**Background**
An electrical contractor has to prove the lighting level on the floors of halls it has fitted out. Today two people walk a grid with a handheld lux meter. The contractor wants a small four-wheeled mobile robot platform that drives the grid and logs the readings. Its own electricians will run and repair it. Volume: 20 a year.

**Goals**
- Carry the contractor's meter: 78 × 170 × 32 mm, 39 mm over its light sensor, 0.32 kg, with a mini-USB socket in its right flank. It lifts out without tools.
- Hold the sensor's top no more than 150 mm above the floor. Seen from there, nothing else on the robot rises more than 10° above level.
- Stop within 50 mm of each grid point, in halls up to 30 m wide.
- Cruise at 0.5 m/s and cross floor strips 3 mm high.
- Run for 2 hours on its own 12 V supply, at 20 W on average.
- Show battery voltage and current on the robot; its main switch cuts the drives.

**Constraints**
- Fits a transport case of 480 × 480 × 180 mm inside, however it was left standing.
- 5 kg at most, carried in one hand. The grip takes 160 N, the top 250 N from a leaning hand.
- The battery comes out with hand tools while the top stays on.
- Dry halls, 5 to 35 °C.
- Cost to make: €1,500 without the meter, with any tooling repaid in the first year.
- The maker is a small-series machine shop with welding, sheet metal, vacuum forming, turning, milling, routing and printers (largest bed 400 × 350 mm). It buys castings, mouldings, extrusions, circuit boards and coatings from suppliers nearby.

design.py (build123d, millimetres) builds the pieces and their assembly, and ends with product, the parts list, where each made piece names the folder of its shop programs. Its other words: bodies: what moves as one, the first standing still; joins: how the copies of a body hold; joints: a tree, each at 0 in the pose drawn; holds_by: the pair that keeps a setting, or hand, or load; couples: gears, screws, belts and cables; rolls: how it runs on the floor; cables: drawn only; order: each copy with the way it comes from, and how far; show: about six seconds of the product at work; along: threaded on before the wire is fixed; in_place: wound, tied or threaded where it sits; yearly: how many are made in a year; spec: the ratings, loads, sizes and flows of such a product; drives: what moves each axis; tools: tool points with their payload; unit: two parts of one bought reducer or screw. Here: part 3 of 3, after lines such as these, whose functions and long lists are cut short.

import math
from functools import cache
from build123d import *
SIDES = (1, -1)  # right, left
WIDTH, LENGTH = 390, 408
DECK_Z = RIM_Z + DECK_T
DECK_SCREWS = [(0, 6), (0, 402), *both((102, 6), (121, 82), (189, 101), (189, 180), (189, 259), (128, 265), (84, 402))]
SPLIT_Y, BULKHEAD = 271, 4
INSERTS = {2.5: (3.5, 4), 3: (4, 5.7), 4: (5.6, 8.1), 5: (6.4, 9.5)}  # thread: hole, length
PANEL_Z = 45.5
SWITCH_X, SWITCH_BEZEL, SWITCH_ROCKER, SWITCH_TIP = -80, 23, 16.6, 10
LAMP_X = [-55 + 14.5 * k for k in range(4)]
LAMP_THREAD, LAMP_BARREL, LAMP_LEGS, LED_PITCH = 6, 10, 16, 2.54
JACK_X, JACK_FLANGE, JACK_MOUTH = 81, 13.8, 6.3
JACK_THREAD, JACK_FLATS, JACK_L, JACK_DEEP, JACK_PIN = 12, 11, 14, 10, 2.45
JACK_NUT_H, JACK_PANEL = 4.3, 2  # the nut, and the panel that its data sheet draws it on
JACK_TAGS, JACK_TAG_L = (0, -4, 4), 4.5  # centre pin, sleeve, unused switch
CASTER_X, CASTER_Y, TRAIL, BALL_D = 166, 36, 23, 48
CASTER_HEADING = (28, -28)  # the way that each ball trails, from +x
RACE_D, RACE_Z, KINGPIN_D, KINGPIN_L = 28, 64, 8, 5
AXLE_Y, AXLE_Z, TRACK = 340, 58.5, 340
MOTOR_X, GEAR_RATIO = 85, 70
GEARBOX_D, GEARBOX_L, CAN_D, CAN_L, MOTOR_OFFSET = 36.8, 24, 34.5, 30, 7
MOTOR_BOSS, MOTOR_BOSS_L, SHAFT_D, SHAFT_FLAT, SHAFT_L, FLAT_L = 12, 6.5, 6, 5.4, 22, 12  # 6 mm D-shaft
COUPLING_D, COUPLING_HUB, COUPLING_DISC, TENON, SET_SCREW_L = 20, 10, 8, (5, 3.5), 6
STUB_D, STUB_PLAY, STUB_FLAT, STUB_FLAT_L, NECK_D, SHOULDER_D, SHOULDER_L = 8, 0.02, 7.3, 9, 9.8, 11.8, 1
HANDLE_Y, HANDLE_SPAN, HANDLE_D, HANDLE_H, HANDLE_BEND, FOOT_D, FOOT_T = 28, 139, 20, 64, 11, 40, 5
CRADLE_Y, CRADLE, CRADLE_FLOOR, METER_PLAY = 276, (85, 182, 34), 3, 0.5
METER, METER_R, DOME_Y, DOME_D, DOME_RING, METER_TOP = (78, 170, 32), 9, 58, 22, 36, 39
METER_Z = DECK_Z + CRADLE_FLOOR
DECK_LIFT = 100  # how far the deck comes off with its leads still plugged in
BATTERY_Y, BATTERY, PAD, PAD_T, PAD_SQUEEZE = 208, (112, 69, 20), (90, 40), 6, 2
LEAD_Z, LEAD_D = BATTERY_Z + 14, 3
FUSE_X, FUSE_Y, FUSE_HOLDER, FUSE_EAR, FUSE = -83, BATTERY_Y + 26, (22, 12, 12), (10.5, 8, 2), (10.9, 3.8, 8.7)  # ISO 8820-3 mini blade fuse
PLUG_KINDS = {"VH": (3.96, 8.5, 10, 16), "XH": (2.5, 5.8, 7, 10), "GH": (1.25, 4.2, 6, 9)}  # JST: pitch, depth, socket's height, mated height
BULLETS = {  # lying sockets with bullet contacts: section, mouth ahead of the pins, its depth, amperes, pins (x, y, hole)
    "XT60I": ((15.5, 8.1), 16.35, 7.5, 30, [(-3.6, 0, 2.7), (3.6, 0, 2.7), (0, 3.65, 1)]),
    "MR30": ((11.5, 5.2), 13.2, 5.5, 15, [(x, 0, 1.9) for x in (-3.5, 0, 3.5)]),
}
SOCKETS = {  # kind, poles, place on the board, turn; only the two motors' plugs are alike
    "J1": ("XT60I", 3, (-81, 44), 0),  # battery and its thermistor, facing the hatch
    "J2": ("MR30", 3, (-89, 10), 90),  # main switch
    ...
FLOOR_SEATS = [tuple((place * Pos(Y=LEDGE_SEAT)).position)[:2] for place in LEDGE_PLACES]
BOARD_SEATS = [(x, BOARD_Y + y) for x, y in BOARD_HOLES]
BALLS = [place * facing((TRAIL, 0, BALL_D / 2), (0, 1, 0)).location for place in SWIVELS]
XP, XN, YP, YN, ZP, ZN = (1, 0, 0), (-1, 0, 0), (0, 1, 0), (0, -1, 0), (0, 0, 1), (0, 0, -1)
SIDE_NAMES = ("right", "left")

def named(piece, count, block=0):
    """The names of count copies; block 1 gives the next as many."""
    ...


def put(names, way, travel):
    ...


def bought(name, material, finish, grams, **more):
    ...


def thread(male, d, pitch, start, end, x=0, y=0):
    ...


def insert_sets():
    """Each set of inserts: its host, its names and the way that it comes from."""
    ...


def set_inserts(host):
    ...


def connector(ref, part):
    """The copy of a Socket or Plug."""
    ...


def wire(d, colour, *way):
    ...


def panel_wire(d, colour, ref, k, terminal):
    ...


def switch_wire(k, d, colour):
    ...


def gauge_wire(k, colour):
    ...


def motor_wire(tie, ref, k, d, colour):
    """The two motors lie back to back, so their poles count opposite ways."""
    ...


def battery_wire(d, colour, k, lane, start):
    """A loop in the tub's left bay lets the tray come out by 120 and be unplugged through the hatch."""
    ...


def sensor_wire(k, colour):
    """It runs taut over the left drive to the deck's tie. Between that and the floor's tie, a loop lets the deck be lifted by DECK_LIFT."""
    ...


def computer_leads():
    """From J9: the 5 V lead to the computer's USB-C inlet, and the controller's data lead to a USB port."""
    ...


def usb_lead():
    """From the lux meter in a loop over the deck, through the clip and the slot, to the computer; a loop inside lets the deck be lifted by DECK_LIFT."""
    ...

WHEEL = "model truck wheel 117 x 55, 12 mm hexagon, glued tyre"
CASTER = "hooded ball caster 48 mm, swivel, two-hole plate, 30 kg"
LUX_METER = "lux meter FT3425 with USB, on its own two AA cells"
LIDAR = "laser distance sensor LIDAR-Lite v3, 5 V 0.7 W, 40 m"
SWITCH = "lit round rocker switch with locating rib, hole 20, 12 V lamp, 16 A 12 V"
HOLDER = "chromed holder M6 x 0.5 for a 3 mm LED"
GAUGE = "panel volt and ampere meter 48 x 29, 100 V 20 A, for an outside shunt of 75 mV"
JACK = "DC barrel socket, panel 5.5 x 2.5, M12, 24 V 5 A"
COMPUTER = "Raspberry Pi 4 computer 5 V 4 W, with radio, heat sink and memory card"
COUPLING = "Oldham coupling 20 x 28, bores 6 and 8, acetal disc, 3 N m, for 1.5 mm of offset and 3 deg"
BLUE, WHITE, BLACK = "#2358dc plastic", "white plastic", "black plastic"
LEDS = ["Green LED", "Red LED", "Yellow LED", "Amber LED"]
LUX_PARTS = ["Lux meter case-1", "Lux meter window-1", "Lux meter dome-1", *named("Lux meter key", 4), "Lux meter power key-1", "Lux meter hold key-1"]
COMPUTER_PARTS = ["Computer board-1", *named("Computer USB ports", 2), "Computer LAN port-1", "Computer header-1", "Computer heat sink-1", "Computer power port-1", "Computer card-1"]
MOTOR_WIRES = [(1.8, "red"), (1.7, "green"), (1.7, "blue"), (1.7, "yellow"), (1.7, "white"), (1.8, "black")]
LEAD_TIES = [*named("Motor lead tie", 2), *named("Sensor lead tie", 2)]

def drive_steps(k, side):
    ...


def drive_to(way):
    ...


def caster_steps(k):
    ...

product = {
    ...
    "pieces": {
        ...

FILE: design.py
        **{f"Coupling {end} hub": bought(COUPLING, "aluminium", "aluminium", 8, threads=[
            {"male": False, "d": 4, "pitch": 0.7, "from": [x * COUPLING_D / 2, y * COUPLING_D / 2, COUPLING_HUB / 2], "to": [x * bore / 2, y * bore / 2, COUPLING_HUB / 2]} for x, y in ((0, 1), (1, 0))])
           for end, bore in (("motor", SHAFT_D), ("wheel", STUB_D))},
        "Coupling disc": bought(COUPLING, "acetal (POM)", BLACK, 2.5),
        "Bearing outer ring": {"bought": "BEARING 6800"},
        "Bearing inner ring": {"bought": "BEARING 6800"},
        "Circlip": bought("shaft circlip DIN 471 10 x 1, groove 9.6 x 1.1", "spring steel", "blackened steel", 0.35),
        "Rim": bought(WHEEL, "PA6", BLACK, 44),
        "Tyre": bought(WHEEL, "rubber", "black rubber", 90),
        "Tyre foam": bought(WHEEL, "foam", "grey foam", 6),
        "Caster plate": bought(CASTER, "steel", "chrome", 32),
        "Caster hood": bought(CASTER, "steel", "chrome", 52),
        "Caster ball": bought(CASTER, "rubber", "#66686a rubber", 48),
        "Lux meter case": bought(LUX_METER, "ABS", "#34373b plastic", 310),
        "Lux meter window": bought(LUX_METER, "acrylic", "#75673a plastic", 4),
        "Lux meter dome": bought(LUX_METER, "acrylic", WHITE, 3),
        "Lux meter key": bought(LUX_METER, "silicone", "#8d949b plastic", 0.2),
        "Lux meter power key": bought(LUX_METER, "silicone", "#f0a860 plastic", 0.2),
        "Lux meter hold key": bought(LUX_METER, "silicone", "#a8489c plastic", 0.5),
        "Mini USB plug": bought("USB plug, mini-B, moulded on a 3.5 mm cable", "PVC", "#8a8ca0 plastic", 4),
        "USB plug": bought("USB plug, USB-A, moulded on a 3.5 mm cable", "PVC", "#8a8ca0 plastic", 7),
        "Power plug": bought("USB plug, USB-C, moulded on a 3.5 mm cable, 3 A", "PVC", BLACK, 3),
        "Cable clip": bought("nylon P-clip 3.5 mm, 10 wide, M3, natural", "PA6", "#c4d2e0 plastic", 0.4),
        "Meter strap": bought("thin hook-and-loop strap 16 x 300 x 1, back to back, nylon", "PA6", BLACK, 3, flexible=True),
        "Distance sensor": bought(LIDAR, "ABS", BLACK, 21),
        "Distance sensor lens": bought(LIDAR, "acrylic", "clear", 0.5),
        "Sensor plug": bought("JST GH plug, 6 poles, keyed, 1 A", "PA6", "#f0ead8 plastic", 0.2),
        "Main switch": bought(SWITCH, "PA6", BLACK, 4.6),
        "Main switch rocker": bought(SWITCH, "PC", "#f02018 plastic", 1.6),

        "Lamp bezel": bought(HOLDER, "brass", "chrome", 2, threads=[thread(True, LAMP_THREAD, 0.5, 0, -LAMP_BARREL)]),
        "Lamp nut": bought(HOLDER, "brass", "chrome", 0.4, threads=[thread(False, LAMP_THREAD, 0.5, 0, 2)]),
        **{name: bought(f"{name} 3 mm, 2 V 10 mA", "PC", f"{tint} plastic", 0.1) for name, tint in zip(LEDS, ("#38e030", "#f02848", "#e0c020", "#d06018"))},
        "Panel meter": bought(GAUGE, "ABS", BLACK, 19),
        "Panel meter window": bought(GAUGE, "acrylic", "#3a2440 plastic", 1),
        "Charge socket": bought(JACK, "PA6", BLACK, 2, threads=[thread(True, JACK_THREAD, 1, 0, -JACK_L)]),
        "Charge socket contacts": bought(JACK, "brass", "nickel", 0.45),
        "Charge socket nut": bought(JACK, "brass", "nickel", 2, threads=[thread(False, JACK_THREAD, 1, -JACK_PANEL - JACK_NUT_H, -JACK_PANEL)]),
        "Battery": bought("lithium battery pack 3S2P 18650, 11.1 V 5200 mAh, 15 A, with protection board and thermistor", "PVC", "#2a78d0 plastic", 290),
        "Fuse holder": bought("in-line holder for a mini blade fuse, with screw ear, 32 V 20 A", "PA6", BLACK, 5),
        "Main fuse": bought("mini blade fuse 15 A 32 V", "PA6", "#40a0e8 plastic", 0.6),
        "Computer board": bought(COMPUTER, "FR4", "green plastic", 22),
        "Computer USB ports": bought(COMPUTER, "steel", "nickel", 6),
        "Computer LAN port": bought(COMPUTER, "steel", "nickel", 7),
        "Computer header": bought(COMPUTER, "PA6", BLACK, 3),
        "Computer heat sink": bought(COMPUTER, "aluminium", "aluminium", 3.5),
        "Computer power port": bought(COMPUTER, "steel", "nickel", 0.6),
        "Computer card": bought(COMPUTER, "ABS", BLACK, 0.3),
        "Hole plug": bought("hole plug 25 mm, flat head 30, panel 0.8 to 3.2", "PA6", BLACK, 2),
        **{name: bought("cable tie 2.5 x 100, nylon, 80 N", "PA6", WHITE, 0.3, flexible=True) for name in ("Motor lead tie", "Sensor lead tie")},
        "Tie base": bought("self-adhesive cable tie base 20 x 20 x 6, nylon", "PA6", WHITE, 0.7),
        **{f"{part} {kind}{poles}": bought(f"JST {kind} {part.lower()}, {poles} poles, keyed, {10 if kind == 'VH' else 3} A", "PA6", "#f0ead8 plastic", poles * (0.35 if kind == "VH" else 0.12))
           for kind, poles, *_ in SOCKETS.values() if kind in PLUG_KINDS for part in ("Socket", "Plug")},
        **{f"{part} {kind}": bought(f"{kind} bullet {part.lower()}, 3 poles, keyed, {BULLETS[kind][3]} A", "PA6", "#e8c020 plastic", grams)
           for kind, grams in (("XT60I", 4), ("MR30", 1.5)) for part in ("Socket", "Plug")},
        **{f"{use} screw": bought("pan head screw M3 x 12, cross recess, with captive spring and wide washers", "stainless steel", "stainless steel", 1.5, threads=[thread(True, 3, 0.5, 0, -10.4)])
           for use in ("Deck", "Hood", "Housing")},
        **{f"{use} screw": bought("pan head screw M3 x 8, cross recess, with captive spring and flat washers", "stainless steel", "stainless steel", 1, threads=[thread(True, 3, 0.5, 0, -6.7)])
           for use in ("Bracket", "Bar", "Board", "Holder")},
        **{f"{use} screw": bought("flanged button head screw M3 x 8, hexagon socket, ISO 7380-2, with a nylon locking patch", "stainless steel", "stainless steel", 0.7, threads=[thread(True, 3, 0.5, 0, -8)])
           for use in ("Floor", "Tray")},
        "Motor screw": bought("pan head screw M3 x 6, cross recess, with captive spring washer", "stainless steel", "stainless steel", 0.8, threads=[thread(True, 3, 0.5, 0, -5.2)]),  # the gearbox takes 3 at most
        "Nose screw": bought("socket cap screw M4 x 12 with captive spring and flat washers", "stainless steel", "stainless steel", 2.6, threads=[thread(True, 4, 0.7, 0, -10.3)]),
        "Wheel screw": bought("socket cap screw M4 x 16 with captive spring and flat washers and a nylon locking patch", "steel", "blackened steel", 3, threads=[thread(True, 4, 0.7, 0, -14.3)]),
        "Handle screw": bought("socket cap screw M5 x 15 with captive spring and wide washers", "stainless steel", "stainless steel", 5.5, threads=[thread(True, 5, 0.8, 0, -12.8)]),
        "Caster bolt": bought("hexagon bolt M8 x 35 with captive spring and flat washers", "stainless steel", "stainless steel", 22, threads=[thread(True, 8, 1.25, 0, -31.4)]),
        "Bolt washer": bought("small washer ISO 7092, 8.4 x 15 x 1.6", "stainless steel", "stainless steel", 1.5),
        **{name: {"bought": size, "finish": "stainless steel"} for name, size in {
            "Bolt nut": "ISO4032 M8", "Caster nut": "ISO10511 M4", "Caster screw": "ISO4762 M4x16",
            # The screws from here on are ordered with a nylon locking patch, which their standard names leave out
            "Set screw": "ISO4026 M4x6", "Cradle screw": "ISO10642 M3x8",
            "Sensor screw": "ISO7380 M3x8", "Clip screw": "ISO7045 M3x6", "Computer screw": "ISO7045 M2.5x5"}.items()},
        **{name: {"bought": size} for name, size in {"Insert M3": "INSERT M3x5.7", "Insert M3 short": "INSERT M3x4", "Insert M2.5": "INSERT M2.5x4"}.items()},
        **{f"Insert M{d}": bought(f"brass heat-set insert M{d} x {INSERTS[d][1]}, {knurl} over the knurl, for a hole of {INSERTS[d][0]}", "brass", "brass", grams, threads=[thread(False, d, pitch, 0, -INSERTS[d][1])])
           for d, pitch, knurl, grams in ((4, 0.7, 6.3, 0.8), (5, 0.8, 7.1, 1))},
    },
    "bodies": {
        "frame": [],
        **{f"{name} wheel": [f"{piece}-{k + 1}" for piece in ("Gearmotor shaft", "Coupling motor hub", "Coupling disc", "Coupling wheel hub", "Hub", "Circlip", "Rim", "Tyre", "Tyre foam", "Wheel screw")]
           + named("Bearing inner ring", 2, k) + named("Set screw", 4, k) for k, name in enumerate(SIDE_NAMES)},
        **{f"{name} {body}": [f"{piece}-{k + 1}"] for body, piece in (("rotor", "Gearmotor rotor"), ("caster", "Caster hood"), ("ball", "Caster ball")) for k, name in enumerate(SIDE_NAMES)},
        "rocker": ["Main switch rocker-1"],
    },
    "joins": [
        *[[name, host, "press"] for host, names, _ in insert_sets() for name in names],  # melted in with a hot tip, and held by their knurls
        *[[name, f"Hub-{k + 1}", "press"] for k in range(2) for name in named("Bearing inner ring", 2, k)],
        *[[f"Circlip-{n}", f"Hub-{n}", "snap"] for n in (1, 2)],
        *[[f"{name}-1", f"Lamp bezel-{k + 1}", "press"] for k, name in enumerate(LEDS)],  # by the holder's own plastic plug
        *[[connector(ref, "Socket"), "Main board-1", "solder"] for ref in SOCKETS],
        *[[connector(ref, "Plug"), connector(ref, "Socket"), "snap"] for ref, (kind, *_) in SOCKETS.items() if kind in PLUG_KINDS],
        *[[name, "Computer board-1", "solder"] for name in COMPUTER_PARTS if "port" in name or "header" in name],
        ["Computer heat sink-1", "Computer board-1", "glue"],
        ["Sensor plug-1", "Distance sensor-1", "snap"],
        *[[name, host, "tie"] for name, host in zip(LEAD_TIES, ("Nose-1", "Nose-1", "Floor-1", "Tie base-1"))],
        ["Tie base-1", "Deck-1", "glue"],  # by its own acrylic adhesive
        ["Battery pad-1", "Battery tray-1", "glue"],
        ["Hole plug-1", "Floor-1", "snap"],
        ["Main switch-1", "Tub-1", "snap"],
        ["Panel meter-1", "Tub-1", "snap"],
        ["Lux meter case-1", "Cradle-1", "rests"],  # its strap keeps it there at any tilt, and opens by hand
        *[["Meter strap-1", name, "tie"] for name in ("Cradle-1", "Lux meter case-1")],
        # These plugs and the fuse hold by their contact springs, and pull off by hand
        ["Mini USB plug-1", "Lux meter case-1", "press"],
        *[[f"USB plug-{n}", f"Computer USB ports-{n}", "press"] for n in (1, 2)],
        ["Power plug-1", "Computer power port-1", "press"],
        *[[connector(ref, "Plug"), connector(ref, "Socket"), "press"] for ref, (kind, *_) in SOCKETS.items() if kind in BULLETS],
        ["Main fuse-1", "Fuse holder-1", "press"],
    ],
    "joints": [
        *[{"name": f"{name} wheel", "type": "hinge", "on": "frame", "moves": f"{name} wheel", "at": [side * TRACK / 2, AXLE_Y, AXLE_Z], "axis": XN} for name, side in zip(SIDE_NAMES, SIDES)],
        *[{"name": f"{name} rotor", "type": "hinge", "on": "frame", "moves": f"{name} rotor", "at": [side * (MOTOR_X - GEARBOX_L), AXLE_Y, AXLE_Z - MOTOR_OFFSET], "axis": XN} for name, side in zip(SIDE_NAMES, SIDES)],
        *[{"name": f"{name} swivel", "type": "hinge", "on": "frame", "moves": f"{name} caster", "at": [side * CASTER_X, CASTER_Y, RACE_Z], "axis": ZP} for name, side in zip(SIDE_NAMES, SIDES)],
        *[{"name": f"{name} ball", "type": "hinge", "on": f"{name} caster", "moves": f"{name} ball", "at": list(place.position), "axis": list(Plane(place).z_dir)} for name, place in zip(SIDE_NAMES, BALLS)],
        {"name": "switch", "type": "hinge", "on": "frame", "moves": "rocker", "at": [SWITCH_X, 0, PANEL_Z], "axis": XP, "range": [0, 2 * SWITCH_TIP], "holds_by": ["Main switch-1", "Main switch rocker-1"]},
    ],
    # The gearbox's spur stages between pinion and output gear are left undrawn
    "couples": [{"follows": f"{name} rotor", "drive": f"{name} wheel", "ratio": GEAR_RATIO, "between": [f"Gearmotor rotor-{k + 1}", f"Gearmotor shaft-{k + 1}"], "unit": True} for k, name in enumerate(SIDE_NAMES)],
    # Rated: a quarter of the gearmotor's 2.65 N m at stall. Peak: its gearbox's limit. It has no brake; the bridge shorts the windings.
    "drives": [{"joint": f"{name} wheel", "by": [f"Gearmotor case-{k + 1}", f"Gearmotor shaft-{k + 1}"], "rated": 0.66, "peak": 2.5, "speed": 900, "brake": False} for k, name in enumerate(SIDE_NAMES)],
    "rolls": {"along": YP, "wheels": [[f"{name} wheel", f"Tyre-{k + 1}"] for k, name in enumerate(SIDE_NAMES)]},
    "tools": [{"on": "Cradle-1", "at": [0, CRADLE_Y + DOME_Y, METER_Z + METER_TOP], "payload_kg": 0.32}],
    # Rails
    #   battery   11.1 V, 12.6 when full, 15 A, of which two stalled motors and the 5 V rail take 12: pack, main fuse (15 A), J1 (30 A), J2 (15 A), main switch (16 A), J2, 12 V plane;
    #             back through the board's 20 A shunt and J1; wires of 1.5 mm2
    #   charge    15 to 24 V from a mains adapter: charge socket, J4, fuse F2, blocking diode D1, charger U11, to the pack ahead of the switch;
    #             U11 gives 2 A up to 12.6 V, ends at 0.2 A, and stops outside 0 to 45 C by the pack's thermistor on pole 3 of J1
    #   5 V       3 A from the converter U7; it leaves the board through resettable fuses: computer 2.6 A (F5), distance sensor 0.35 A (F6), encoders 0.2 A (F7); lamps through 330 ohms
    #   3.3 V     0.8 A from the regulator U8: controller U9, gyro U10, current amplifiers U3 and U6
    # Loads and inputs
    #   left and right motor, 5.5 A at stall: bridges Q1 to Q4 and Q5 to Q8 (35 A), poles 1 and 6 of J6 and J7 (10 A), wires of 0.5 mm2; D4 clamps what they give back;
    #     the resettable fuses F3 and F4 pass a start, and open within seconds on a jammed wheel
    #   left and right encoder: timers of U9, poles 2 to 5 of J6 and J7
    #   distance sensor: a pulse to U9, J8; four lamps: Q9 to Q12, J5; panel meter: 12 V through F1 (0.2 A) and the shunt's two sense leads, J3
    #   computer: 5 V to its USB-C inlet, and the USB of U9 to one of its ports, both from J9; lux meter: another of its ports
    #   stop: the main switch cuts both bridges; there is no mushroom button, brake or fan
    "cables": [
        wire(LEAD_D, "red", ((-BATTERY[0] / 2, FUSE_Y, LEAD_Z), XN), ((FUSE_X + FUSE_HOLDER[0] / 2, FUSE_Y, LEAD_Z), XN)),
        battery_wire(LEAD_D, "red", 1, 2, (FUSE_X - FUSE_HOLDER[0] / 2, FUSE_Y, LEAD_Z)),
        battery_wire(LEAD_D, "black", 0, 0, (-BATTERY[0] / 2, BATTERY_Y + 10, LEAD_Z + 2)),
        battery_wire(1.3, "white", 2, 1, (-BATTERY[0] / 2, BATTERY_Y + 14, LEAD_Z + 2)),
        *[switch_wire(k, *kind) for k, kind in enumerate(((1.5, "black"), (LEAD_D, "orange"), (LEAD_D, "red")))],
        *[gauge_wire(k, colour) for k, colour in enumerate(("blue", "red", "black"))],
        *[panel_wire(1.5, colour, "J4", k, (JACK_X, JACK_L + JACK_TAG_L, PANEL_Z + z)) for k, (colour, z) in enumerate(zip(("red", "black"), JACK_TAGS))],
        *[panel_wire(1.1, ("white", "black")[k % 2], "J5", k, (LAMP_X[k // 2] + (k % 2 - 0.5) * LED_PITCH, LAMP_LEGS, PANEL_Z)) for k in range(8)],
        *[motor_wire(tie, ref, k, *kind) for tie, ref in enumerate(("J7", "J6")) for k, kind in enumerate(MOTOR_WIRES)],
        *[sensor_wire(k, colour) for k, colour in enumerate(("orange", "yellow", "red", "black"))],
        *computer_leads(),
        usb_lead(),
    ],
    # Screws into inserts are tightened to 0.2 N m (M2.5), 0.25 (M3), 0.6 (M4) and 1 (M5) only
    "order": [
        {"put": ["Tub-1"]},
        *set_inserts("Tub-1"),
        {"group": "nose", "steps": [{"put": ["Nose-1"]}, *set_inserts("Nose-1")]},
        put("@nose", YP, 30),
        put(named("Nose screw", 6), YN, 20),
        put(["Main switch-1", "Main switch rocker-1"], YN, 35),
        put(named("Lamp bezel", 4), YN, 20),
        put(named("Lamp nut", 4), YP, 15),
        put([f"{name}-1" for name in LEDS], YP, 20),
        put(["Panel meter-1", "Panel meter window-1"], YN, 35),
        put(["Charge socket-1", "Charge socket contacts-1"], YN, 30),
        put("Charge socket nut-1", YP, 25),
        *[step for k, side in enumerate(SIDES) for step in drive_steps(k, side)],
        {"group": "floor", "steps": [
            {"put": ["Floor-1"]},
            *set_inserts("Floor-1"),
            {"group": "board", "steps": [{"put": ["Main board-1"]}, put([connector(ref, "Socket") for ref in SOCKETS], ZP, 15)]},
            put("@board", ZP, 60),
            put(named("Board screw", len(BOARD_SEATS)), ZP, 60),
            put(COMPUTER_PARTS, ZP, 60),
            put(named("Computer screw", 4), ZP, 60)]},
        put("@floor", ZN, 40),
        put(named("Floor screw", len(FLOOR_SEATS)), ZN, 15),
        put([connector(ref, "Plug") for ref, (kind, *_) in SOCKETS.items() if kind in PLUG_KINDS], ZP, 50),
        put(connector("J2", "Plug"), XN, 15),
        put("Power plug-1", XN, 15),
        put(named("USB plug", 2), YN, 15),
        {"put": LEAD_TIES[:3], "in_place": "tied"},
        {"group": "deck", "steps": [
            {"put": ["Deck-1"]},
            *set_inserts("Deck-1"),
            {"group": "handle", "steps": [{"put": ["Handle-1"]}, *set_inserts("Handle-1")]},
            put("@handle", ZP, 20),
            put(named("Handle screw", 2), ZN, 25),
            {"group": "sensor", "steps": [
                {"put": ["Sensor hood-1"]},
                *set_inserts("Sensor hood-1"),
                put(["Distance sensor-1", *named("Distance sensor lens", 2)], XP, 45),
                put(named("Sensor screw", 4), XP, 20)]},
            put("@sensor", ZP, 20),
            put(named("Hood screw", 2), ZN, 20),
            put("Cradle-1", ZP, 20),
            put(named("Cradle screw", 4), ZP, 45),
            put("Tie base-1", ZN, 15),
            put("Sensor plug-1", ZN, 30),  # the deck is held a hand's height over the tub, and both leads come up through their slots
            {"put": LEAD_TIES[3:], "in_place": "tied"}]},
        put("@deck", ZP, DECK_LIFT),
        put(named("Deck screw", len(DECK_SCREWS)), ZP, 20),
        *[step for k in range(2) for step in caster_steps(k)],
        *[step for k, side in enumerate(SIDES) for step in (put([f"Rim-{k + 1}", f"Tyre-{k + 1}", f"Tyre foam-{k + 1}"], (side, 0, 0), 60), put(f"Wheel screw-{k + 1}", (side, 0, 0), 45))],
        {"group": "battery", "steps": [
            {"put": ["Battery tray-1"]},
            *set_inserts("Battery tray-1"),
            put("Battery pad-1", ZP, 40),
            put("Battery-1", ZP, 40),
            put("Battery bar-1", ZP, 20),
            put(named("Bar screw", 2), ZP, 20),
            put("Fuse holder-1", ZP, 20),
            put("Holder screw-1", ZP, 20),
            put("Main fuse-1", ZP, 15)]},
        put(connector("J1", "Plug"), YP, 15),  # through the hatch
        put("@battery", ZN, 40),
        put(named("Tray screw", 4), ZN, 15),
        put("Hole plug-1", ZN, 15),
        put(LUX_PARTS, ZP, 45),
        {"put": ["Meter strap-1"], "in_place": "tied"},
        put("Mini USB plug-1", XP, 20),
        put("Cable clip-1", ZP, 15),
        put("Clip screw-1", ZP, 15),
    ],
    "show": [
        {"move": {**drive_to(120), **{f"{name} swivel": -90 - heading for name, heading in zip(SIDE_NAMES, CASTER_HEADING)}}, "seconds": 1},
        {"move": drive_to(500), "seconds": 1.5},
        {"light": True, "seconds": 1},
        {"move": drive_to(1000), "seconds": 2},
        {"light": True, "seconds": 1},
    ],
    "spec": {
        "size": [None, LENGTH, DECK_Z + HANDLE_H],
        "grams": 3600,
        "volts": 12, "watts": 20, "run_hours": 2,
        "loads": [
            {"on": "Handle-1", "newtons": 160, "way": YN, "at": [0, HANDLE_Y, DECK_Z + HANDLE_H - HANDLE_D / 2]},  # four times the weight that hangs from it
            {"on": "Deck-1", "newtons": 250, "way": ZN, "at": [0, SPLIT_Y / 2 - 20, DECK_Z]},  # a hand that leans on it
            *[{"joint": f"{name} wheel", "newton_metres": 2.5} for name in SIDE_NAMES],
        ],
    },
}
